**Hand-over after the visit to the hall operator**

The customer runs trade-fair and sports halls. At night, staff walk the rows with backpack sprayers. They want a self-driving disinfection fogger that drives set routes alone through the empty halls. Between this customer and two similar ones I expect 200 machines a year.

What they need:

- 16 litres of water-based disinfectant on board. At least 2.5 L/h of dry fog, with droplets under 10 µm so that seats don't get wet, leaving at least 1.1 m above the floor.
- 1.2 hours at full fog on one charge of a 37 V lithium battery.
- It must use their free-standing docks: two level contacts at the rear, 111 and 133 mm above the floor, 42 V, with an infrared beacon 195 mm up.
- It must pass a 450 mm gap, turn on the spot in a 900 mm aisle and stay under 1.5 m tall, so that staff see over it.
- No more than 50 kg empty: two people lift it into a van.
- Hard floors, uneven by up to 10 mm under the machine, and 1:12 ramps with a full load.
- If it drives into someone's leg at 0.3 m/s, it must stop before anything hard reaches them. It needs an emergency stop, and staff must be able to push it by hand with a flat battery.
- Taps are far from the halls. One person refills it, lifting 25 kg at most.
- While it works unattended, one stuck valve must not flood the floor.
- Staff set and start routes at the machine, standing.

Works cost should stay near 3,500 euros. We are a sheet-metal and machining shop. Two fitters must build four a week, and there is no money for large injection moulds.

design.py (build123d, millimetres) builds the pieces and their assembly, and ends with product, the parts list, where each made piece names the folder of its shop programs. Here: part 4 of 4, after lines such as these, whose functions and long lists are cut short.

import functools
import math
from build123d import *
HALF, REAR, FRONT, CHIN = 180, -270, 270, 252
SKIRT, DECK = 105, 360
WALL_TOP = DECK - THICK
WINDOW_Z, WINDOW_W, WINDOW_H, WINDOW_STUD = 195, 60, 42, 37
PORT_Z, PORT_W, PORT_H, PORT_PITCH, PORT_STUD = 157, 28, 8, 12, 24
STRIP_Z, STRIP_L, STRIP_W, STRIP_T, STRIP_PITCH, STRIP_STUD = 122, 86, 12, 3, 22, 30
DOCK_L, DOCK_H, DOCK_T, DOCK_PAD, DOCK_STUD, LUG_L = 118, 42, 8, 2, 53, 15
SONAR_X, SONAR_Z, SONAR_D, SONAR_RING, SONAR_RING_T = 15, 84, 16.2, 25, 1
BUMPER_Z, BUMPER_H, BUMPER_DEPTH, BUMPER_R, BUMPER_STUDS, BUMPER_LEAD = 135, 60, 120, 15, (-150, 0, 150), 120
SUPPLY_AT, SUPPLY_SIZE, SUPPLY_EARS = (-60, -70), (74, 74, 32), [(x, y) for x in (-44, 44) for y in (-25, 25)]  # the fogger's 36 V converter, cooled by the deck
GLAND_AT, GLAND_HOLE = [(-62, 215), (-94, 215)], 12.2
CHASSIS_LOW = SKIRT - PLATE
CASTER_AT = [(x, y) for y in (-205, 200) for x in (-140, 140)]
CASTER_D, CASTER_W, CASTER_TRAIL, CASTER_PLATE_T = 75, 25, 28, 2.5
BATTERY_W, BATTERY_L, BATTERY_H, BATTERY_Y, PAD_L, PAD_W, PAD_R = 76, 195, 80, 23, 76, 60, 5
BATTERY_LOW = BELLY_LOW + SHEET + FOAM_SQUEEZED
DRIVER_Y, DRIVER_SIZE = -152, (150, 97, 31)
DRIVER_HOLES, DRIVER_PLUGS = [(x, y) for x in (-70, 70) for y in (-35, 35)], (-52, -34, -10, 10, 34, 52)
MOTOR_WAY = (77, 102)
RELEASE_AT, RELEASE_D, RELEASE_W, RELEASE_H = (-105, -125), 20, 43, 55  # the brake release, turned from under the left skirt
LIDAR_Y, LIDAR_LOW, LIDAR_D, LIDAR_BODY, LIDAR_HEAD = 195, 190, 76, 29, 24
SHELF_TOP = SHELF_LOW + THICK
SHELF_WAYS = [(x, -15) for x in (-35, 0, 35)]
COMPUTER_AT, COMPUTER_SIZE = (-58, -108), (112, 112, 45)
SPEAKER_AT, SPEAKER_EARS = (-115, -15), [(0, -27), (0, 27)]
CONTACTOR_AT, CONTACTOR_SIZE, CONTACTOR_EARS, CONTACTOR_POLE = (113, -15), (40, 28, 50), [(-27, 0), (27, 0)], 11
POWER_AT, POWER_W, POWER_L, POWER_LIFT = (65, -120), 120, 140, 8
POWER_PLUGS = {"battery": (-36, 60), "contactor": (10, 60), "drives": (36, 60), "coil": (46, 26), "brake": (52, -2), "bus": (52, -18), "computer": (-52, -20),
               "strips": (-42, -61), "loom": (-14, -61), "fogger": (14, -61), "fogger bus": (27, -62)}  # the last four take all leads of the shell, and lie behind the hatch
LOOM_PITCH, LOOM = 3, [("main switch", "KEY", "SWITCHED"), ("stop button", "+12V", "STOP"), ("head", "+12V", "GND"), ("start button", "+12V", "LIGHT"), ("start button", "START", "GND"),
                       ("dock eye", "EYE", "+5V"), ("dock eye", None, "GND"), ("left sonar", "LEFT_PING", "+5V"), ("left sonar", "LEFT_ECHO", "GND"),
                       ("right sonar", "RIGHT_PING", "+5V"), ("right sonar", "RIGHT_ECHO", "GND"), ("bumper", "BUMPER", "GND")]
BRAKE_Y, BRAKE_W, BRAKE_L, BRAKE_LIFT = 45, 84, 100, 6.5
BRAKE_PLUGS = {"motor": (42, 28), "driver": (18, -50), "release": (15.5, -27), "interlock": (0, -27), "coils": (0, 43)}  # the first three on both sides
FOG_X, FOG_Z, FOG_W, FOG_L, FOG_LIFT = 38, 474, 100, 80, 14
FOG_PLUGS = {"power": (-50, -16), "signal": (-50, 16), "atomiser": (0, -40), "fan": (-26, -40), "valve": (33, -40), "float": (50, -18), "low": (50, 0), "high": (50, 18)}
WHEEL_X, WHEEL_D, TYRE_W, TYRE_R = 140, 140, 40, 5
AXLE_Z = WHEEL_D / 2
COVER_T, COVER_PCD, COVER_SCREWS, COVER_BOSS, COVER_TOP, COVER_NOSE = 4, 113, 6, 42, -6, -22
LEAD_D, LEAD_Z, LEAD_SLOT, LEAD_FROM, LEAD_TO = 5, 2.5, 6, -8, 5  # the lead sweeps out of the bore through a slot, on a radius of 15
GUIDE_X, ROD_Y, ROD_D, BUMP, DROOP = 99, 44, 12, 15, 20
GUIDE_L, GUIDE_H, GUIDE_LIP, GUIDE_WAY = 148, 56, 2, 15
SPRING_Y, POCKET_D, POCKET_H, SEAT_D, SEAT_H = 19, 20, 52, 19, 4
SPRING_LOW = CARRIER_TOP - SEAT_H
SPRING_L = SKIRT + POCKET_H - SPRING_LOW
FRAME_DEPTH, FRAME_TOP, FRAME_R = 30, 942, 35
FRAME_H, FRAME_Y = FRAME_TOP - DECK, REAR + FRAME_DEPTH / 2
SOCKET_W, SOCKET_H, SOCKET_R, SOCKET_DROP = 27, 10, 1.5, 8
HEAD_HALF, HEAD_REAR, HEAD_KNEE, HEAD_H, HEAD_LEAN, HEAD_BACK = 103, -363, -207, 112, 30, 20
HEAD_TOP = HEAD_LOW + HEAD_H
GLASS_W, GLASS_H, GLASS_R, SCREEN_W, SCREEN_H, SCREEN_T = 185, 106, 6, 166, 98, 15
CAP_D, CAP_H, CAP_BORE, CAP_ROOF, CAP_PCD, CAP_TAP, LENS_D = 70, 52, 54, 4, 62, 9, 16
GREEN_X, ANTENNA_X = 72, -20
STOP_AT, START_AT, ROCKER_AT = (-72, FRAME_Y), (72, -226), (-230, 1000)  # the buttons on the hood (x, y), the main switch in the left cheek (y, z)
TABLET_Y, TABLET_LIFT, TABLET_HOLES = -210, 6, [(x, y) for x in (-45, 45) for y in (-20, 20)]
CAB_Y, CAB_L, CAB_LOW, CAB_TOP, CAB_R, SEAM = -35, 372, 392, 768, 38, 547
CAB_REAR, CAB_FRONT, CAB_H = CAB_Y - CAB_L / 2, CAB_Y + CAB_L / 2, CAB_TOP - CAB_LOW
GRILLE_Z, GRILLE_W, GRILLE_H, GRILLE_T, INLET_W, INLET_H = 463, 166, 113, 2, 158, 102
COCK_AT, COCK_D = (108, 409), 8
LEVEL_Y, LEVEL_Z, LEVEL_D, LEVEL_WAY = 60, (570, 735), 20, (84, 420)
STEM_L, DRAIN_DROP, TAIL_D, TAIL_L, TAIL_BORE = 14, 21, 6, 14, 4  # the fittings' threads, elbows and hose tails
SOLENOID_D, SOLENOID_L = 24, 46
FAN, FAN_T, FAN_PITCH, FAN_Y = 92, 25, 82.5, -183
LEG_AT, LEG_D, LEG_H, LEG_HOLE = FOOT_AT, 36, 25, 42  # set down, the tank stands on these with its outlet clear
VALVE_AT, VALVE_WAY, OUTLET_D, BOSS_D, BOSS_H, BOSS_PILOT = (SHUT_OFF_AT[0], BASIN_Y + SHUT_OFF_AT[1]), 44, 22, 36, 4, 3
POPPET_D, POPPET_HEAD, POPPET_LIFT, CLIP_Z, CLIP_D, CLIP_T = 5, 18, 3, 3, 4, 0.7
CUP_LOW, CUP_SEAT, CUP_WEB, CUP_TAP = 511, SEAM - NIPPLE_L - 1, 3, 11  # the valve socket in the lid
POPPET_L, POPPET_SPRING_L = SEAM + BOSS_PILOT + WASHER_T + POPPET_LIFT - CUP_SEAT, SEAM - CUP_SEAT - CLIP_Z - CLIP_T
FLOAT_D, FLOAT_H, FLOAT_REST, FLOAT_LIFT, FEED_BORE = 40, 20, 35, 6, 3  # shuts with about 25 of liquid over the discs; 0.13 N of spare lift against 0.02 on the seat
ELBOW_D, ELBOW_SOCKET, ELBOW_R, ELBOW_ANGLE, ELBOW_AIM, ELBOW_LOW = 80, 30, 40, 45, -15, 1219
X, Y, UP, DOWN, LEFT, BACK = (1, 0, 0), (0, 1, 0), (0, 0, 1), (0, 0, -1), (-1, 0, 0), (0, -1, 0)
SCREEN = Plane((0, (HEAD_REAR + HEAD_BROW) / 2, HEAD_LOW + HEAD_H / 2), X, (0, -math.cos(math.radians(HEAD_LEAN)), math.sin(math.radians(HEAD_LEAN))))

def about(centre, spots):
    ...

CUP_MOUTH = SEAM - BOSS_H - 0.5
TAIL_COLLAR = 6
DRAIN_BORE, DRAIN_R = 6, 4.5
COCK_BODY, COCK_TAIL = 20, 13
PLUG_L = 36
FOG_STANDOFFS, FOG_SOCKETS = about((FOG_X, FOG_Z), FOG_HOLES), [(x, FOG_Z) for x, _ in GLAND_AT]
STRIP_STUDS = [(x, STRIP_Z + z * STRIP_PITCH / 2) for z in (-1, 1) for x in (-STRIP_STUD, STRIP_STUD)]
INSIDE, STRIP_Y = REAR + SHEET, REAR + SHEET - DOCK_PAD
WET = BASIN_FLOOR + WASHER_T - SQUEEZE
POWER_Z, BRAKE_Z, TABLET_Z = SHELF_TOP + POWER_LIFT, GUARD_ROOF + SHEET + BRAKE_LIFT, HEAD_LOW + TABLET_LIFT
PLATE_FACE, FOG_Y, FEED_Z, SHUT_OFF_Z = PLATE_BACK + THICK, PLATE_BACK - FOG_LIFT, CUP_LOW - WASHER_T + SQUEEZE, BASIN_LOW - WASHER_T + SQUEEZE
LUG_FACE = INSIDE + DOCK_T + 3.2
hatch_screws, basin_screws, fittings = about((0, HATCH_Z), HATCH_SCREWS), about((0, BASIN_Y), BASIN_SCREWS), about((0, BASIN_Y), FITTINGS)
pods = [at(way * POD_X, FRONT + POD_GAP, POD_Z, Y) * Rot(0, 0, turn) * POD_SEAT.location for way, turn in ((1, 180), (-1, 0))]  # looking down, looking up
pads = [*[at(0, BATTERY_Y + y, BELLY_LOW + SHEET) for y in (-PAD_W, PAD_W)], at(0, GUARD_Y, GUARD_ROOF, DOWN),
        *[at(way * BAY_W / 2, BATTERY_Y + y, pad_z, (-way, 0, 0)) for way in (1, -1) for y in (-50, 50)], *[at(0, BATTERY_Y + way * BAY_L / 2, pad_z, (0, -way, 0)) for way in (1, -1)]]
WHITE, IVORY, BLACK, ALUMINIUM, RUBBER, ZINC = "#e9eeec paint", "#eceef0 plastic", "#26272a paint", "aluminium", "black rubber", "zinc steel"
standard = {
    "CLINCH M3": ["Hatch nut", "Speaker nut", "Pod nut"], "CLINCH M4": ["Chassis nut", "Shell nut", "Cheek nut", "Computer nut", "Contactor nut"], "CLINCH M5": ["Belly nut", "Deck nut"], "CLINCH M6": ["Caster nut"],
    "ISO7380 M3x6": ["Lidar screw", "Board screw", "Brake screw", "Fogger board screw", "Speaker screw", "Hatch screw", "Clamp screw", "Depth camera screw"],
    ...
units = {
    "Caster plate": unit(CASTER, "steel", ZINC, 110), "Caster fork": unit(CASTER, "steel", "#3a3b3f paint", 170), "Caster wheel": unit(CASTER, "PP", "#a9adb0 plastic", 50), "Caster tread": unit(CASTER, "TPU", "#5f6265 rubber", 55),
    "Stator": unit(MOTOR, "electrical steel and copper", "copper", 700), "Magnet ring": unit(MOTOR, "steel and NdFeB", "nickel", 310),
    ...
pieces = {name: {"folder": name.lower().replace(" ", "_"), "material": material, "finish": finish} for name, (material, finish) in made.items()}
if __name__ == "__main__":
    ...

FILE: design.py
    pieces |= {name: {"bought": size} for size, names in standard.items() for name in names} | units
    # The screws of wheels, suspension, casters and posts are set with thread locker.
    pieces["Handle screw"]["finish"] = "blackened steel"
    pieces["Strip stud"]["finish"] = "copper"
    for name in ("Lid screw", "Basin screw", "Basin nut", "Duct screw", "Fan screw", "Fitting nut", "Plate screw", "Pod screw", "Poppet clip"):  # A4, near the disinfectant
        pieces[name]["finish"] = "stainless steel"
    for name in ("Hatch screw", "Gusset screw", "Rail screw"):
        pieces[name]["finish"] = ZINC

    def n(name, last=1, first=1):
        """The copies first to last of a piece."""
        return [f"{name}-{k}" for k in range(first, last + 1)]

    def share(name, count, side):
        return n(name, count * side, count * (side - 1) + 1)

    def one(side, *names):
        return [f"{name}-{side}" for name in names]

    def join(kind, host, copies):
        return [[copy, host, kind] for copy in copies]

    def put(copies, way=None, travel=30):
        return {"put": [copies] if isinstance(copies, str) else copies, **({"from": list(way), "travel": travel} if way else {})}

    def group(name, *steps):
        return {"group": name, "steps": list(steps)}

    bodies = {"base": ["Chassis-1"], "lidar head": ["Lidar head-1"], "fan rotor": ["Fan rotor-1"], "float": ["Valve float-1"], "poppet": one(1, "Poppet", "Poppet washer", "Poppet clip"),
              "tank": one(1, "Tank", "Outlet boss", "Outlet ring", "Poppet spring", "Filler neck", "Filler cap", "Collar", "Collar ring", "Mist pipe", "Elbow") + n("Handle", 2) + n("Rivet nut", 4) + n("Handle screw", 4)}
    joints = [{"name": "lidar scan", "type": "hinge", "on": "base", "moves": "lidar head", "at": [0, LIDAR_Y, LIDAR_LOW + LIDAR_BODY], "axis": UP},
              {"name": "fan", "type": "hinge", "on": "base", "moves": "fan rotor", "at": [0, FAN_Y - 12, GRILLE_Z], "axis": BACK},
              {"name": "feed float", "type": "slide", "on": "base", "moves": "float", "at": [*fittings[4], WET + FLOAT_REST + FLOAT_H / 2], "axis": UP, "range": [0, FLOAT_LIFT], "holds_by": "load"},
              {"name": "tank lift", "type": "slide", "on": "base", "moves": "tank", "at": [*VALVE_AT, SEAM], "axis": UP, "range": [0, CUP_MOUTH - CUP_SEAT - 5], "lifts_off": True},  # so far its nipple guides it; then it is free
              {"name": "poppet", "type": "slide", "on": "tank", "moves": "poppet", "at": [*VALVE_AT, SEAM], "axis": UP, "range": [-POPPET_LIFT, 0]}]
    followers = [{"joint": "poppet", "between": ["Poppet-1", "Valve socket-1"], "toward": -1}]
    stops = [{"joint": "feed float", "at": end, "between": ["Valve float-1", "Feed valve-1"]} for end in (0, FLOAT_LIFT)]
    stops += [{"joint": "tank lift", "at": 0, "between": ["Tank-1", "Tank mat-1"]}, {"joint": "poppet", "at": -POPPET_LIFT, "between": ["Poppet washer-1", "Outlet boss-1"]}]
    drives = [{"joint": "lidar scan", "by": ["Lidar base-1", "Lidar head-1"], "rated": 0.01, "peak": 0.02, "speed": 3600},
              {"joint": "fan", "by": ["Fan frame-1", "Fan rotor-1"], "rated": 0.008, "peak": 0.015, "speed": 27000}]
    springs = [{"copy": "Poppet spring-1", "from": ["poppet", [*VALVE_AT, SEAM - POPPET_SPRING_L]], "to": ["tank", [*VALVE_AT, SEAM]]}]
    joins, wheels, order = [], [], []

    for k, side, way in ((1, "right", 1), (2, "left", -1)):
        out, inward, carrier, wheel = (way, 0, 0), (-way, 0, 0), f"{side} carrier", f"{side} hub"
        hub, cover, axle, stator = one(k, "Hub", "Hub cover", "Axle", "Stator")
        bodies[carrier] = one(k, "Carrier", "Axle", "Stator", "Sensor board", "Lead bush", "Hub bearing inner", "Cover bearing inner") + [c for name in ("Guide rod", "Rod screw", "Axle screw", "Droop buffer", "Droop screw") for c in share(name, 2, k)]
        bodies[wheel] = one(k, "Hub", "Tyre", "Magnet ring", "Hub cover", "Hub bearing outer", "Cover bearing outer", "Lip seal", "Encoder ring") + share("Cover screw", COVER_SCREWS, k)
        joints += [{"name": f"{side} suspension", "type": "slide", "on": "base", "moves": carrier, "at": [way * GUIDE_X, 0, SKIRT + GUIDE_H / 2], "axis": UP, "range": [-DROOP, BUMP]},
                   {"name": f"{side} wheel", "type": "hinge", "on": carrier, "moves": wheel, "at": [way * WHEEL_X, 0, AXLE_Z], "axis": X}]
        stops += [{"joint": f"{side} suspension", "at": BUMP, "between": one(k, "Carrier", "Bump pad")}, {"joint": f"{side} suspension", "at": -DROOP, "between": [share("Droop buffer", 2, k)[0], f"Guide block-{k}"]}]
        drives.append({"joint": f"{side} wheel", "by": one(k, "Stator", "Magnet ring"), "rated": 4, "peak": 10, "speed": 820, "brake": False})
        wheels.append([f"{side} wheel", f"Tyre-{k}"])
        springs += [{"copy": spring, "from": [carrier, [way * GUIDE_X, way * y, SPRING_LOW]], "to": ["base", [way * GUIDE_X, way * y, SPRING_LOW + SPRING_L]]} for spring, y in zip(share("Spring", 2, k), (-SPRING_Y, SPRING_Y))]
        joins += join("glue", hub, one(k, "Tyre", "Magnet ring")) + join("press", hub, one(k, "Hub bearing outer")) + join("press", cover, one(k, "Cover bearing outer", "Lip seal")) + join("glue", cover, one(k, "Encoder ring"))
        joins += join("press", axle, one(k, "Stator", "Lead bush", "Cover bearing inner")) + join("glue", stator, one(k, "Sensor board"))
        joins += join("glue", f"Guide block-{k}", one(k, "Bump pad") + share("Linear bearing", 2, k))
        joins += [[buffer, rod, "press"] for buffer, rod in zip(share("Droop buffer", 2, k), share("Guide rod", 2, k))]  # stretched over the rod
        # The bearings go on the axle first; hub and cover, warmed to 90 C, slip over them, so no force passes the balls.
        order += [group(f"{side} stator", put(axle), put(stator, out, 40), put(f"Sensor board-{k}", inward, 70),
                        put(one(k, "Hub bearing outer", "Hub bearing inner"), out, 20), put(one(k, "Cover bearing outer", "Cover bearing inner"), inward, 60), put(f"Lead bush-{k}", inward)),
                  group(f"{side} cover", put(cover), put(f"Lip seal-{k}", inward, 15), put(f"Encoder ring-{k}", out, 15)),
                  group(f"{side} guide", put(f"Guide block-{k}"), put(share("Linear bearing", 2, k) + one(k, "Bump pad"), DOWN, 70)),
                  group(f"{side} drive", put(hub), put(f"Tyre-{k}", out, 55), put(f"Magnet ring-{k}", inward, 40),
                        put(f"@{side} stator", inward, 60), put(f"@{side} cover", inward, 65), put(share("Cover screw", COVER_SCREWS, k), inward, 50), put(f"Carrier-{k}", inward, 45), put(share("Axle screw", 2, k), UP, 70),
                        put(share("Guide rod", 2, k), UP, 80), put(share("Rod screw", 2, k), DOWN, 90), put(share("Spring", 2, k), UP, 120), put(f"@{side} guide", UP, 100),
                        put(share("Droop buffer", 2, k), UP), put(share("Droop screw", 2, k), UP))]

    for k, (x, y) in enumerate(CASTER_AT, 1):
        name = f"{'rear' if y < 0 else 'front'} {'left' if x < 0 else 'right'}"
        bodies[f"{name} fork"], bodies[f"{name} roller"] = one(k, "Caster fork"), one(k, "Caster wheel", "Caster tread")
        joints += [{"name": f"{name} swivel", "type": "hinge", "on": "base", "moves": f"{name} fork", "at": [x, y, CHASSIS_LOW - 12], "axis": UP},
                   {"name": f"{name} caster", "type": "hinge", "on": f"{name} fork", "moves": f"{name} roller", "at": [x, y + CASTER_TRAIL, CASTER_D / 2], "axis": X}]
        wheels.append([f"{name} caster", f"Caster tread-{k}"])

    # Metal seams are TIG welded and dressed, studs are stud welded; the valve socket is hot-gas welded, the tank's fittings are spin welded; ABS and PVC are solvent cemented.
    # Under "press" also stand nuts, studs and standoffs that clinch, inserts that are melted in, and rubber and foam that are stretched or squeezed and come off by hand
    joins += join("press", "Chassis-1", n("Caster nut", 16) + n("Belly nut", 8) + n("Chassis nut", 12)) + join("snap", "Chassis-1", n("Chassis grommet", 2))
    joins += join("glue", "Battery-1", n("Battery pad", len(pads))) + join("press", "Battery guard-1", n("Brake standoff", 4))
    joins += join("press", "Shelf-1", n("Board standoff", 4) + n("Speaker nut", 2) + n("Computer nut", 4) + n("Contactor nut", 2)) + join("snap", "Shelf-1", n("Grommet", 3)) + join("snap", "Head floor-1", n("Head grommet"))
    joins += join("snap", "Deck-1", ["Raised grommet-1"]) + join("press", "Deck-1", n("Deck nut", 4) + n("Supply stud", 4))
    joins += join("press", "Rear panel-1", n("Hatch nut", 6) + n("Shell nut", 10, 9)) + join("weld", "Rear panel-1", n("Deck") + n("Panel stud", 4) + n("Dock stud", 2))
    joins += join("weld", "Brow-1", one(1, "Chin", "Deck")) + join("press", "Brow-1", n("Pod nut", 4))
    for k, side in ((1, "Right"), (2, "Left")):
        joins += join("weld", f"{side} side-1", one(1, "Rear panel", "Chin", "Brow", "Deck")) + join("press", f"{side} side-1", share("Shell nut", 4, k)) + join("press", f"Charging strip-{k}", share("Strip stud", 2, k))
        joins += join("weld", f"{side} cheek-1", n("Head hood")) + join("press", f"{side} cheek-1", share("Cheek nut", 2, k)) + join("glue", f"Screen clamp-{k}", one(k, "Clamp pad"))
        joins += join("glue", f"Camera pod-{k}", one(k, "Pod window")) + join("glue", "Brow-1", one(k, "Pod gasket"))
        joins += join("weld", f"Rail-{k}", n("Bearer", 3)) + join("press", f"Rail-{k}", one(k, "Rail plug")) + join("crimp", f"Rail-{k}", share("Rail nut", 2, k)) + join("glue", f"Side liner-{k}", ["Tub-1", f"Side cover-{k}"])
        joins += join("weld", f"Frame post-{k}", ["Frame sill-1", "Frame lintel-1", f"Frame corner-{k}"]) + join("crimp", f"Frame post-{k}", share("Frame nut", 2, k))
    joins += join("weld", "Frame mullion-1", one(1, "Frame sill", "Frame lintel")) + join("crimp", "Frame lintel-1", n("Frame nut", 8, 5)) + join("crimp", "Frame sill-1", n("Sill nut", 4)) + join("snap", "Frame lintel-1", n("Frame socket"))
    joins += join("weld", "Bearer-1", ["Foot-1", "Foot-3"]) + join("weld", "Bearer-3", ["Foot-2", "Foot-4"]) + join("press", "Service plate-1", n("Plate standoff", 4))
    joins += join("weld", "Service plate-1", n("Drip shield")) + join("glue", "Service plate-1", n("Plate gasket")) + join("glue", "Tub-1", n("Seam seal"))
    joins += join("press", "Head floor-1", n("Head standoff", 4)) + join("glue", "Head hood-1", n("Bezel")) + join("glue", "Camera cap-1", n("Camera")) + join("snap", "Head hood-1", n("Hood grommet")) + join("snap", "Left cheek-1", n("Main switch"))
    joins += join("glue", "Side liner-1", n("Level sensor", 2)) + join("snap", "Tub-1", n("Grille")) + join("press", "Drain cock-1", n("Drain cap")) + join("press", "Tub-1", n("Tub insert", 6)) + join("press", "Grille-1", n("Filter")) + join("press", "Air duct-1", n("Duct insert", 6)) + join("glue", "Air duct-1", n("Duct seal"))
    joins += join("weld", "Basin lid-1", n("Valve socket")) + join("rests", "Basin lid-1", one(1, "Tank mat", "Tank seal"))
    joins += join("weld", "Tank-1", one(1, "Outlet boss", "Filler neck")) + join("press", "Outlet boss-1", n("Outlet ring")) + join("press", "Poppet-1", n("Poppet washer")) + join("snap", "Poppet-1", n("Poppet clip"))
    # Collar, pipe and elbow turn by hand in the collar's sponge ring, whose friction of about 1.5 Nm keeps their aim; they stand fixed here
    joins += join("crimp", "Tank-1", n("Rivet nut", 4)) + join("press", "Tank-1", n("Collar ring")) + join("press", "Collar-1", n("Collar ring")) + join("glue", "Collar-1", n("Mist pipe")) + join("glue", "Mist pipe-1", n("Elbow"))

    behind, looks = tuple(-SCREEN.z_dir), [Plane(pod).z_dir for pod in pods]
    order += [
        group("rear panel", put("Rear panel-1"), put(n("Shell nut", 10, 9), UP, 260), put(n("Hatch nut", 6), Y), put(n("Panel stud", 4) + n("Dock stud", 2), Y)),
        group("right side", put("Right side-1"), put(n("Shell nut", 4), UP, 260)), group("left side", put("Left side-1"), put(n("Shell nut", 8, 5), UP, 260)),
        group("deck", put("Deck-1"), put(n("Deck nut", 4), DOWN), put(n("Supply stud", 4), UP)), group("brow", put("Brow-1"), put(n("Pod nut", 4), BACK)),
        *[group(f"pod {k}", put(f"Camera pod-{k}"), put(f"Depth camera-{k}", look, 50), put(share("Depth camera screw", 2, k), -look), put(f"Pod window-{k}", Y)) for k, look in enumerate(looks, 1)],
        group("frame", put("Frame sill-1"), put("Frame mullion-1", UP), put("Frame lintel-1", UP), put("Frame post-1", X), put("Frame post-2", LEFT), put(n("Frame corner", 2), UP, 50),
              put(n("Sill nut", 4), DOWN), put(n("Frame nut", 2), X), put(n("Frame nut", 4, 3), LEFT), put(n("Frame nut", 8, 5), UP), put("Frame socket-1", BACK)),
        *[group(f"strip {k}", put(f"Charging strip-{k}"), put(share("Strip stud", 2, k), BACK)) for k in (1, 2)],
        group("shell", put("@rear panel"), put("@right side", Y), put("@left side", Y), put("Chin-1", UP, 260), put("@brow", UP, 110), put("@deck", UP), put(["Raised grommet-1", *n("Gland", 2)], UP), put(n("Gland nut", 2), DOWN),
              put("Fogger supply-1", DOWN, 300), put(n("Supply nut", 4), DOWN, 300), put(n("Pod gasket", 2), Y), *[put(f"@pod {k}", look, 60) for k, look in enumerate(looks, 1)], put(n("Pod screw", 4), Y), put("Bumper-1", Y), put(n("Bumper nut", 3), BACK),
              put("@frame", UP), put(n("Frame screw", 4), DOWN, 300), put(one(1, "Dock eye", "Service ports", "Dock block"), Y), put(n("Panel nut", 6), Y), put("@strip 1", BACK), put("@strip 2", BACK), put(n("Strip nut", 4), Y), put(n("Ring terminal", 2), Y), put(n("Terminal nut", 2), Y),
              put(n("Sonar ring", 2), BACK), put(n("Sonar", 2), BACK, 70), put(n("Button nut", 5, 4), Y)),
        group("battery", put("Battery-1"), put(n("Battery pad", 2), DOWN), put("Battery pad-3", UP), put(n("Battery pad", 5, 4), X), put(n("Battery pad", 7, 6), LEFT), put("Battery pad-8", Y), put("Battery pad-9", BACK)),
        group("guard", put("Battery guard-1"), put(n("Brake standoff", 4), DOWN), put("Brake board-1", UP), put(n("Brake screw", 4), UP)),
        group("lidar", put("Lidar bracket-1"), put(one(1, "Lidar base", "Lidar head"), UP), put(n("Lidar screw", 4), DOWN, 95)),
        group("shelf", put("Shelf-1"), put(n("Board standoff", 4) + n("Speaker nut", 2) + n("Computer nut", 4) + n("Contactor nut", 2), DOWN), put(n("Grommet", 3), UP), put(one(1, "Power board", "Navigation computer", "Speaker", "Contactor"), UP),
              put(n("Board screw", 4) + n("Speaker screw", 2) + n("Computer screw", 4) + n("Contactor screw", 2), UP, 60)),
        group("cradle", put("Rail-1"), put(n("Bearer", 3), LEFT), put("Rail-2", LEFT), put(n("Foot", 4), UP), put(n("Rail plug", 2), Y), put(n("Rail nut", 2), X), put(n("Rail nut", 4, 3), LEFT)),
        group("head floor", put("Head floor-1"), put("Head grommet-1", UP), put(n("Head standoff", 4), DOWN), put("Screen computer-1", UP), put(n("Board screw", 8, 5), UP)),
        group("right cheek", put("Right cheek-1"), put(n("Cheek nut", 2), UP, 120)), group("left cheek", put("Left cheek-1"), put(n("Cheek nut", 4, 3), UP, 120)),
        *[group(f"clamp {k}", put(f"Screen clamp-{k}"), put(f"Clamp pad-{k}", SCREEN.z_dir)) for k in (1, 2)],
        group("camera", put("Camera cap-1"), put("Camera-1", DOWN, 60)),
        group("head", put("Head hood-1"), put("@right cheek", X), put("@left cheek", LEFT), put(one(1, "Antenna", "Hood grommet"), UP), put("Antenna nut-1", DOWN), put("@camera", UP, 60), put(n("Cap screw", 3), DOWN),
              put("Bezel-1", SCREEN.z_dir), put("Touchscreen-1", SCREEN.z_dir), *[{"put": [f"@clamp {k}"], "path": [list(-SCREEN.z_dir * 20), [-way * 25, 0, 0], [0, 0, -90]]} for k, way in ((1, 1), (2, -1))],
              put(n("Clamp screw", 4), behind), put(one(1, "Stop button", "Start button", "Fog button"), UP), {"put": ["Button nut-1"], "path": [[0, 0, -30], [20, 0, 0], [0, 0, -100]]},
              {"put": n("Button nut", 3, 2), "path": [[0, 0, -30], [-20, 0, 0], [0, 0, -100]]}, put("Main switch-1", LEFT)),
        group("duct", put("Air duct-1"), put(n("Duct insert", 2), UP), put(n("Duct insert", 6, 3), BACK), put(one(1, "Fan frame", "Fan rotor"), BACK), put("Fan guard-1", BACK), put(n("Fan screw", 4), BACK, 40), put("Duct seal-1", Y, 45)),
        group("lid", put("Basin lid-1"), put("Valve socket-1", DOWN), put("Large seal-1", DOWN), put("Feed tail-1", DOWN)),
        group("basin", put("Basin-1"), put(n("Sealing washer", 5), UP, 110), put(one(1, "Atomiser", "Float switch", "Drain elbow"), UP, 130), put(one(1, "Feed valve", "Valve float"), UP, 130), put(n("Fitting nut", 5), DOWN),
              put("Sealing washer-6", DOWN), put("Shut off valve-1", DOWN, 40), put("Fitting nut-6", UP, 110), put("Basin gasket-1", UP), put("@lid", UP, 80),
              put(n("Basin screw", 8), UP), put(n("Rim washer", 8), DOWN, 120), put(n("Basin nut", 8), DOWN, 120), put("@duct", BACK, 90), put(n("Duct screw", 2), UP)),
        group("grille", put("Grille-1"), put("Filter-1", Y)),
        group("shielded plate", put("Service plate-1"), put(n("Plate standoff", 4), Y), put("Drip shield-1", BACK)),
        group("service plate", put("@shielded plate"), put("Plate gasket-1", BACK), put("Fogger board-1", BACK), put(n("Fogger board screw", 4), BACK), put(one(1, "Power socket", "Signal socket"), Y), put(n("Socket nut", 2), BACK)),
        # The level sensors' leads are laid before the covers close them in. The feed hose is joined through the lid's window, the basin's leads and the drain hose through the front opening, and the service plate goes on last.
        group("fogger", put("Tub-1"), put(n("Tub insert", 6), Y), put("Side liner-1", X), put("Side liner-2", LEFT), put(n("Level sensor", 2), LEFT), put("Side cover-1", X, 40), put("Side cover-2", LEFT, 40),
              put("Drain cock-1", Y), put("Cock nut-1", BACK), put("Drain cap-1", BACK),
              put(n("Fogger post", 4), UP, 380), put(n("Tub washer", 4), DOWN), put(n("Post screw", 8, 5), DOWN), put("@basin", UP, 360), put(n("Lid screw", 4), UP, 250),
              put("@service plate", Y), put(n("Plate screw", 6), Y), put("@grille", BACK)),
        group("poppet", put("Poppet-1"), put("Poppet washer-1", DOWN)),
        group("outlet valve", put("Outlet boss-1"), put("@poppet", UP, 40), put("Poppet spring-1", DOWN), {"put": ["Poppet clip-1"], "path": [[0, 0, -POPPET_LIFT], [-20, 0, 0]]}, put("Outlet ring-1", DOWN)),
        group("tank", put("Tank-1"), put("@outlet valve", DOWN, 40), put(one(1, "Filler neck", "Filler cap"), UP), put(n("Rivet nut", 2), BACK, 50), put(n("Rivet nut", 4, 3), Y, 50),
              put("Handle-1", BACK), put("Handle-2", Y), put(n("Handle screw", 2), BACK, 40), put(n("Handle screw", 4, 3), Y, 40)),
        group("outlet", put("Collar-1"), put("Collar ring-1", DOWN), put("Mist pipe-1", UP, 50), put("Elbow-1", UP, 40)),
        put("Chassis-1"), put(n("Caster nut", 16) + n("Belly nut", 8) + n("Chassis grommet", 2), UP), put(n("Chassis nut", 12), DOWN), put("Brake release-1", UP, 40), put("Release nut-1", DOWN, 40),
        *[put(one(k, "Caster plate", "Caster fork", "Caster wheel", "Caster tread"), DOWN) for k in range(1, 5)], put(n("Caster bolt", 16), DOWN, 110),
        put("@right drive", UP, 120), put("@left drive", UP, 120), put(n("Block bolt", 8), DOWN, 120), put(n("Deck post", 4), UP, 90), put(n("Post screw", 4), DOWN, 120), put(n("Post stud", 4), UP),
        put("Belly pan-1", DOWN, 110), put(n("Belly screw", 8), DOWN, 110), put("@battery", UP, 220), put("@guard", UP, 150), put("Motor driver-1", UP, 150), put("@lidar", UP, 150),
        put(n("Bracket screw", 8) + n("Driver screw", 4), UP, 150), put("@shelf", UP), put(n("Deck post", 8, 5), UP, 60), put(n("Deck buffer", 4), UP),
        put("@shell", UP, 300), put(n("Shell screw", 10), DOWN, 110), put("Hatch-1", BACK), put(n("Hatch screw", 6), BACK),
        put("@cradle", UP), put(n("Cradle screw", 4), UP), put("Gusset-1", X), put("Gusset-2", LEFT), put(n("Gusset screw", 2) + n("Rail screw", 2), X), put(n("Gusset screw", 4, 3) + n("Rail screw", 4, 3), LEFT),
        put("@head floor", UP), put(n("Head screw", 4), UP), put("@head", UP), put(n("Head screw", 8, 5), DOWN),
        {"put": ["@fogger"], "path": [[0, 0, 25], [0, 500, 0]]}, put(n("Foot bolt", 4), UP, 200), put(one(1, "Power plug", "Signal plug"), Y), put(one(1, "Tank mat", "Tank seal", "Seam seal"), UP, 240),
        {"put": ["@tank"], "path": [[0, 0, LEG_H + 8], [0, 420, 0]]}, put("@outlet", UP, 40),
    ]

    def lead(d, *corners, finish=RUBBER, ends_on="base", riding=1, bend=4):
        """A cable through corners, each rounded to so many diameters where there is room; its end and its last corners may ride on another body."""
        spots = [Vector(c) for c in corners]
        ways = [(b - a).normalized() for a, b in zip(spots, spots[1:])]
        through = [["base", spots[0], ways[0]]]
        for k in range(1, len(spots) - 1):
            room = min((spots[k] - spots[j]).length * (0.95 if j in (0, len(spots) - 1) else 0.48) for j in (k - 1, k + 1))
            cut = min(bend * d * math.tan(math.radians(ways[k - 1].get_angle(ways[k])) / 2), room)
            body = ends_on if k >= len(spots) - 1 - riding else "base"
            through += [[body, spots[k] - ways[k - 1] * cut, ways[k - 1]], [body, spots[k] + ways[k] * cut, ways[k]]]
        through.append([ends_on, spots[-1], ways[-1]])
        return {"d": d, "finish": finish, "through": [[body, [round(v, 2) for v in spot], [round(v, 3) for v in way]] for body, spot, way in through]}

    def plug(name, high, shift=0):
        """Up from a plug of the power board to a height."""
        x, y = about(POWER_AT, [POWER_PLUGS[name]])[0]
        return (x + shift, y, POWER_Z + 6), (x + shift, y, high)

    def loom(device, high):
        """Up from the middle of a device's own ways in the shell's plug."""
        pairs = [k for k, (name, *_) in enumerate(LOOM) if name == device]
        return plug("loom", high, LOOM_PITCH * (pairs[0] + pairs[-1] + 1 - len(LOOM)) / 2)

    def brake_plug(name, way=1):
        x, y = BRAKE_PLUGS[name]
        return way * min(x, BRAKE_W / 2 - 7), BRAKE_Y + max(y, 7 - BRAKE_L / 2), BRAKE_Z + 5

    def fog_plug(name, reach):
        """Into the mouth of a plug of the fogger board, from so far off its edge."""
        x, z = FOG_PLUGS[name]
        out = (x / abs(x), 0) if abs(x) == FOG_W / 2 else (0, -1)
        return [(FOG_X + x + s * out[0], FOG_Y - 5, FOG_Z + z + s * out[1]) for s in (reach, -5)]

    def lug(x, z):
        """Round into the barrel of a ring terminal, which points outward."""
        way = x / abs(x)
        return (x + way * (LUG_L + 16), -226, z + 8), (x + way * (LUG_L + 16), LUG_FACE + 2.5, z), (x + way * LUG_L, LUG_FACE + 2.5, z)

    def drop(x, y, start, end):
        return (x, y, start), (x, y, end)

    RED, GREY, CLEAR_HOSE, PORTS = "red rubber", "grey rubber", "clear", SHELF_TOP + 20
    DRIVER_PLUG, DRIVER_TOP, STEM_END, HOSE_Z = DRIVER_Y + DRIVER_SIZE[1] / 2 - 10, SKIRT + DRIVER_SIZE[2] + 7, WET - STEM_L, WET - DRAIN_DROP
    PC_REAR, PC_FRONT, PC_X, TABLET_TOP = COMPUTER_AT[1] - 58, COMPUTER_AT[1] + 58, [COMPUTER_AT[0] + 25 * k for k in (-1.5, -0.5, 0.5, 1.5)], TABLET_Z + 8
    SUPPLY_IN, SUPPLY_OUT = [(SUPPLY_AT[0], SUPPLY_AT[1] + way * SUPPLY_SIZE[1] / 2, WALL_TOP - 18) for way in (-1, 1)]
    CONTACTOR_TOP, RELEASE_TOP = SHELF_TOP + CONTACTOR_SIZE[2], SKIRT + RELEASE_H
    #   37 V, 16 A: battery (42 V full), 20 A fuse F1. The DC contactor, held only through the stop button's closed contact, passes it to the motor driver (8 A) and the fogger supply (7 A from an empty pack).
    #   36 V, 5.9 A: fogger supply, regulated; the fogger board makes from it 12 V for fan and shut-off valve, and 5 V for its controller and level sensors.
    #   42 V, 4 A charging: strips, fuse F2, blocking diodes. A flat pack charges with the main switch off, and off the dock the strips are dead.
    #   12 V, 3.6 A: main switch, converter U1 (5 A); navigation computer with all on its USB (27 W), head (10 W), the coils of contactor and brake relays, start button's light.
    #   5 V, 0.3 A: converter U2; controller, sonars, dock eye, bumper.
    # Each hub motor's phases, Hall sensors and encoder leave in one lead, which forks at its end: the sensors go to its channel of the motor driver (15 A; 11 A give the peak torque), the phases by way of the brake board.
    # Start: the controller must find the drives' rail dead (else the contactor has welded), charges it through 22 ohms and closes the contactor at 90%. The driver then pulses each phase
    #   with the brake relays still down: a current there shows a welded contact. Only after that are the relays lifted.
    # Stop button, main switch, flat pack: driver's enable and contactor drop at once, the brake relays 60 ms later. They part the motors from the dead driver without current,
    #   and short the windings on their own 4 V: 280 N per m/s stop the full robot in 0.1 m. Like its kind it has no holding brake, and then creeps down a 1:12 ramp at 0.18 m/s at most.
    # The brake release opens both shorts without any power, and the robot rolls under about 12 N. Its fifth pole keeps the relays down, so that it can't drive off unbraked.
    # Lidar, depth cameras, speaker and service ports hang on the navigation computer; touchscreen, camera, antenna, fog button and frame socket on the screen computer;
    # atomiser (Q1), fan (Q2), shut-off valve (Q3), float switch and level sensors on the fogger board.
    # Two valves in series hold back the tank. The shut-off is open only while the fan runs; if the float valve sticks, the upper float shuts it and sounds the alarm. So the basin needs no overflow.
    # The shell's leads are fitted and tied before it is lowered, and end in four plugs and four data plugs behind the hatch. The fogger joins the base by two round plugs outside.
    # Each lead ends in a keyed plug and is tied to shelf, posts, shell or tub on its way; the shells of the inner plugs and the ties are left out
    cables = [
        lead(6, *plug("battery", 298), *drop(*SHELF_WAYS[1], 298, 195), *drop(0, BATTERY_Y - BATTERY_L / 2 + 14, 160, BATTERY_LOW + BATTERY_H + 6), finish=RED),
        lead(5, *plug("drives", 285), *drop(SHELF_WAYS[2][0] + 3, SHELF_WAYS[2][1], 285, 192), *drop(DRIVER_PLUGS[3], DRIVER_PLUG, 192, DRIVER_TOP), finish=RED),
        lead(3, *plug("bus", 308), *drop(SHELF_WAYS[2][0] - 4, SHELF_WAYS[2][1] - 3, 308, 208), *drop(DRIVER_PLUGS[2], DRIVER_PLUG, 208, DRIVER_TOP), finish=GREY),
        lead(2.5, *plug("brake", 296), (56, -72, 296), *drop(SHELF_WAYS[2][0] - 3, SHELF_WAYS[2][1] + 4, 296, 186), (0, brake_plug("coils")[1], 186), brake_plug("coils"), finish=GREY),
        *[lead(4, *plug("contactor", high, 2.75 * way), *drop(CONTACTOR_AT[0] + way * CONTACTOR_POLE, CONTACTOR_AT[1], high, CONTACTOR_TOP), finish=RED) for way, high in ((-1, 322), (1, 316))],
        lead(2.5, *plug("coil", 303), *drop(*CONTACTOR_AT, 303, CONTACTOR_TOP), finish=GREY),
        *[lead(d, start, (*start[:2], high), *[(*corner, high) for corner in corners], *drop(RELEASE_AT[0] + x, RELEASE_AT[1], high, RELEASE_TOP))
          for d, start, corners, x, high in ((5, brake_plug("release", -1), [(-16, -36), (-117, -70)], -12, 216), (2.5, brake_plug("interlock"), [(-8, 0), (-60, -60)], 0, 182),
                                             (5, brake_plug("release"), [(16, -52)], 12, 216))],
        *[cable for side, way, phases, sensors in (("right", 1, 5, 4), ("left", -1, 0, 1)) for cable in (
            lead(LEAD_D, brake_plug("motor", way), (way * 60, brake_plug("motor")[1], BRAKE_Z + 5), *drop(way * MOTOR_WAY[0], MOTOR_WAY[1], BRAKE_Z + 5, 56), (way * 56, 60, 56), (way * 56, 0, AXLE_Z),
                 *drop(way * (WHEEL_X + LEAD_Z), 0, AXLE_Z, AXLE_Z + 30), ends_on=f"{side} carrier", riding=2, bend=3),
            lead(3, brake_plug("motor", way), (way * 58, brake_plug("motor")[1] - 10, BRAKE_Z + 5), (way * 50, 40, 176), *drop(DRIVER_PLUGS[sensors], DRIVER_PLUG, 176, DRIVER_TOP), finish=GREY),
            lead(5, brake_plug("driver", way), (brake_plug("driver", way)[0], -32, BRAKE_Z + 5), (DRIVER_PLUGS[phases], -75, 168), *drop(DRIVER_PLUGS[phases], DRIVER_PLUG, 168, DRIVER_TOP)))],
        lead(4, (0, LIDAR_Y - LIDAR_D / 2, 198), (0, 100, 198), (SHELF_WAYS[0][0], 40, 198), *drop(*SHELF_WAYS[0], 198, PORTS), (PC_X[3], -38, PORTS), (PC_X[3], PC_FRONT, PORTS)),
        lead(2, (SPEAKER_AT[0] + 20, SPEAKER_AT[1], 243), (PC_X[1], SPEAKER_AT[1], 243), (PC_X[1], -32, PORTS), (PC_X[1], PC_FRONT, PORTS)),
        lead(4, *plug("computer", 288), *drop(PC_X[2], -32, 288, PORTS), (PC_X[2], PC_FRONT, PORTS)),
        lead(4, (PC_X[3], PC_REAR, PORTS), (PC_X[3], -215, PORTS), *drop(-2.8, FRAME_Y - 1.5, 300, 997), *drop(-30, TABLET_Y - 15, 997, TABLET_Z + 14), finish=GREY),
        lead(4, (PC_X[2], PC_REAR, PORTS), (PC_X[2], -222, PORTS), (-10, -222, PORT_Z), (-10, INSIDE + 16, PORT_Z)),
        *[lead(4, *[(pod * Pos(0, 0, z)).position for z in (0, -25)], (x, 150, 316), (x, -20, 316), (port, -150, 316), *drop(port, -205, 316, PORTS), (port, PC_REAR, PORTS))
          for pod, x, port in zip(pods, (-20, -40), PC_X[1::-1])],
        lead(3, *loom("main switch", 298), *drop(0, FRAME_Y + 7, 298, 970), (-62, *ROCKER_AT), (18 - HEAD_HALF, *ROCKER_AT), finish=RED),
        lead(3, *loom("stop button", 302), *drop(-5, FRAME_Y + 4, 302, 962), *drop(*STOP_AT, 962, HEAD_TOP - 24), finish=RED),
        lead(3, *loom("head", 316), *drop(3, FRAME_Y - 1.5, 316, 985), *drop(0, TABLET_Y - 19, 985, TABLET_TOP), finish=RED),
        lead(3, *loom("start button", 294), *drop(5, FRAME_Y + 4, 294, 968), *drop(*START_AT, 968, HEAD_TOP - 24), finish=GREY),
        lead(3, *loom("dock eye", 274), (45, -238, 274), (20, -238, WINDOW_Z), (20, INSIDE + 14, WINDOW_Z), finish=GREY),
        lead(2.5, *loom("left sonar", 270), *drop(57, -209, 270, 175), *drop(-SONAR_X, -242, 125, SONAR_Z), (-SONAR_X, REAR + 14 - SONAR_RING_T, SONAR_Z), finish=GREY),
        lead(2.5, *loom("right sonar", 270), *drop(63, -209, 270, 150), *drop(SONAR_X, -232, 114, SONAR_Z), (SONAR_X, REAR + 14 - SONAR_RING_T, SONAR_Z), finish=GREY),
        lead(3, *loom("bumper", 310), (174, -225, 310), (174, -10, 310), (174, 10, 195), (174, 150, 195), (BUMPER_LEAD, 215, BUMPER_Z), (BUMPER_LEAD, CHIN - 8, BUMPER_Z), finish=GREY),
        lead(3, *plug("fogger bus", 332), (20, 0, 332), (20, 120, 335), *drop(*GLAND_AT[1], 335, FOG_Z), (GLAND_AT[1][0], PLATE_FACE + PLUG_L, FOG_Z), finish=GREY),
        lead(3, *plug("strips", 308, 2.5), *drop(STRIP_STUD, -218, 308, 200), *lug(*STRIP_STUDS[3]), finish=RED),
        lead(3, *plug("strips", 324, -2.5), *drop(5, -209, 324, 190), (-55, -215, 150), *lug(*STRIP_STUDS[0])),
        lead(5, *plug("fogger", SUPPLY_IN[2]), (SUPPLY_IN[0], -150, SUPPLY_IN[2]), SUPPLY_IN, finish=RED),
        lead(5, SUPPLY_OUT, (SUPPLY_OUT[0], -16, SUPPLY_OUT[2]), (-40, 10, 335), (-40, 120, 328), *drop(*GLAND_AT[0], 328, FOG_Z), (GLAND_AT[0][0], PLATE_FACE + PLUG_L, FOG_Z)),
        *[lead(d, (x, PLATE_FACE - 18, z), (x, y, z), (fog_plug(name, reach)[0][0], y, FOG_Z + FOG_PLUGS[name][1]), *fog_plug(name, reach), finish=finish)
          for (x, z), name, d, y, reach, finish in zip(FOG_SOCKETS, ("power", "signal"), (4, 3), (110, 100), (20, 15), (RED, GREY))],
        lead(4, *drop(*fittings[1], STEM_END, 405), (26, fittings[1][1], 405), (26, 90, 405), *fog_plug("atomiser", 29), finish=RED),
        lead(2.5, (VALVE_AT[0], VALVE_AT[1] - SOLENOID_L, HOSE_Z), (VALVE_AT[0], -26, HOSE_Z), (72, -26, 408), *fog_plug("valve", 29)),
        lead(3.5, *drop(-30, FAN_Y - 12, GRILLE_Z - FAN / 2, 400), (-10, 60, 400), *fog_plug("fan", 34)),
        lead(3, *drop(*fittings[2], STEM_END, 411), (-30, 124, 411), (102, 124, 411), *fog_plug("float", 14), finish=GREY),
        *[lead(2.5, (153 + y, LEVEL_Y + LEVEL_D / 2, z), *drop(153 + y, LEVEL_WAY[0] + y, z, LEVEL_WAY[1]), (110 + y, LEVEL_WAY[0] + y, LEVEL_WAY[1]), (110 + y, FOG_Y - 5, 450), *fog_plug(name, 22 + y), finish=GREY)
          for name, z, y in zip(("low", "high"), LEVEL_Z, (-3, 3))],
        # The silicone hoses of feed and drain, drawn as cables and without their clips
        lead(8, *drop(*VALVE_AT, FEED_Z - TAIL_COLLAR - TAIL_L, SHUT_OFF_Z + STEM_L + TAIL_L), finish=CLEAR_HOSE),
        lead(8, (VALVE_AT[0], VALVE_AT[1] + SOLENOID_D / 2 + TAIL_L, HOSE_Z), (VALVE_AT[0], 90, HOSE_Z), (fittings[4][0], 90, HOSE_Z), (fittings[4][0], fittings[4][1] + DRAIN_R, HOSE_Z), finish=CLEAR_HOSE),
        lead(8, (fittings[3][0], fittings[3][1] - DRAIN_R, HOSE_Z), (fittings[3][0], -122, HOSE_Z), (COCK_AT[0], -160, COCK_AT[1]), (COCK_AT[0], CAB_REAR + COCK_BODY + TAIL_L, COCK_AT[1]), finish=CLEAR_HOSE),
        lead(3, SCREEN.from_local_coords((8, -15, -SCREEN_T - 4)), SCREEN.from_local_coords((8, -15, -45)), (29, -262, 982), *drop(33, TABLET_Y - 18, 982, TABLET_TOP)),
        lead(3, *drop(0, FRAME_Y, HEAD_TOP + CAP_H - CAP_ROOF - 22, 1025), *drop(-30, TABLET_Y + 8, 1005, TABLET_Z + 7)),
        lead(3, *drop(GREEN_X, FRAME_Y, HEAD_TOP - 24, 1005), *drop(29, TABLET_Y + 8, 990, TABLET_Z + 7), finish=GREY),
        lead(1.5, *drop(ANTENNA_X, FRAME_Y, HEAD_TOP - 9, 1034), *drop(-8, TABLET_Y + 6, 1020, TABLET_Z + 9)),
        lead(2.5, (0, REAR + 8, FRAME_TOP - SOCKET_DROP), *drop(0, FRAME_Y + 3, FRAME_TOP - SOCKET_DROP, 973), *drop(24, TABLET_Y - 18, 973, TABLET_TOP)),
    ]

    swivels = [joint["name"] for joint in joints if joint["name"].endswith("swivel")]
    product = {
        "name": "Self-driving disinfection fogger, 16 L", "yearly": 200, "pieces": pieces, "bodies": bodies, "joins": joins, "joints": joints, "stops": stops, "followers": followers, "springs": springs, "drives": drives,
        "rolls": {"along": Y, "wheels": wheels}, "cables": cables, "order": order,
        "tools": [{"on": "Tank-1", "at": [0, CAB_Y, SEAM + 95], "payload_kg": 16}],
        "carries": [{"on": ["Tank-1"], "newtons": 160}],
        "show": [{"move": {"roll": -400, "lidar scan": 720, "fan": 1440, "feed float": FLOAT_LIFT}, "seconds": 2},
                 {"move": {**dict.fromkeys(swivels, 180), "lidar scan": 1080, "fan": 2160}, "seconds": 1},
                 {"move": {"roll": -100, "right suspension": 10, "left suspension": 10, "lidar scan": 1620, "fan": 3240}, "seconds": 1.5, "steady": True},
                 {"move": {"roll": 200, "right suspension": 0, "left suspension": 0, "lidar scan": 2160, "fan": 4320, "feed float": 0}, "seconds": 1.5, "steady": True}],
        "spec": {"grams": 44000, "size": [360, None, 1368], "volts": 37, "watts": 280, "run_hours": 1.2,
                 "flows": [{"of": "air", "bar": 0.001, "in": [30, FAN_Y + 4, GRILLE_Z], "out": [0, CAB_Y, ELBOW_LOW + ELBOW_SOCKET + 10], "bore": 15}]},
    }
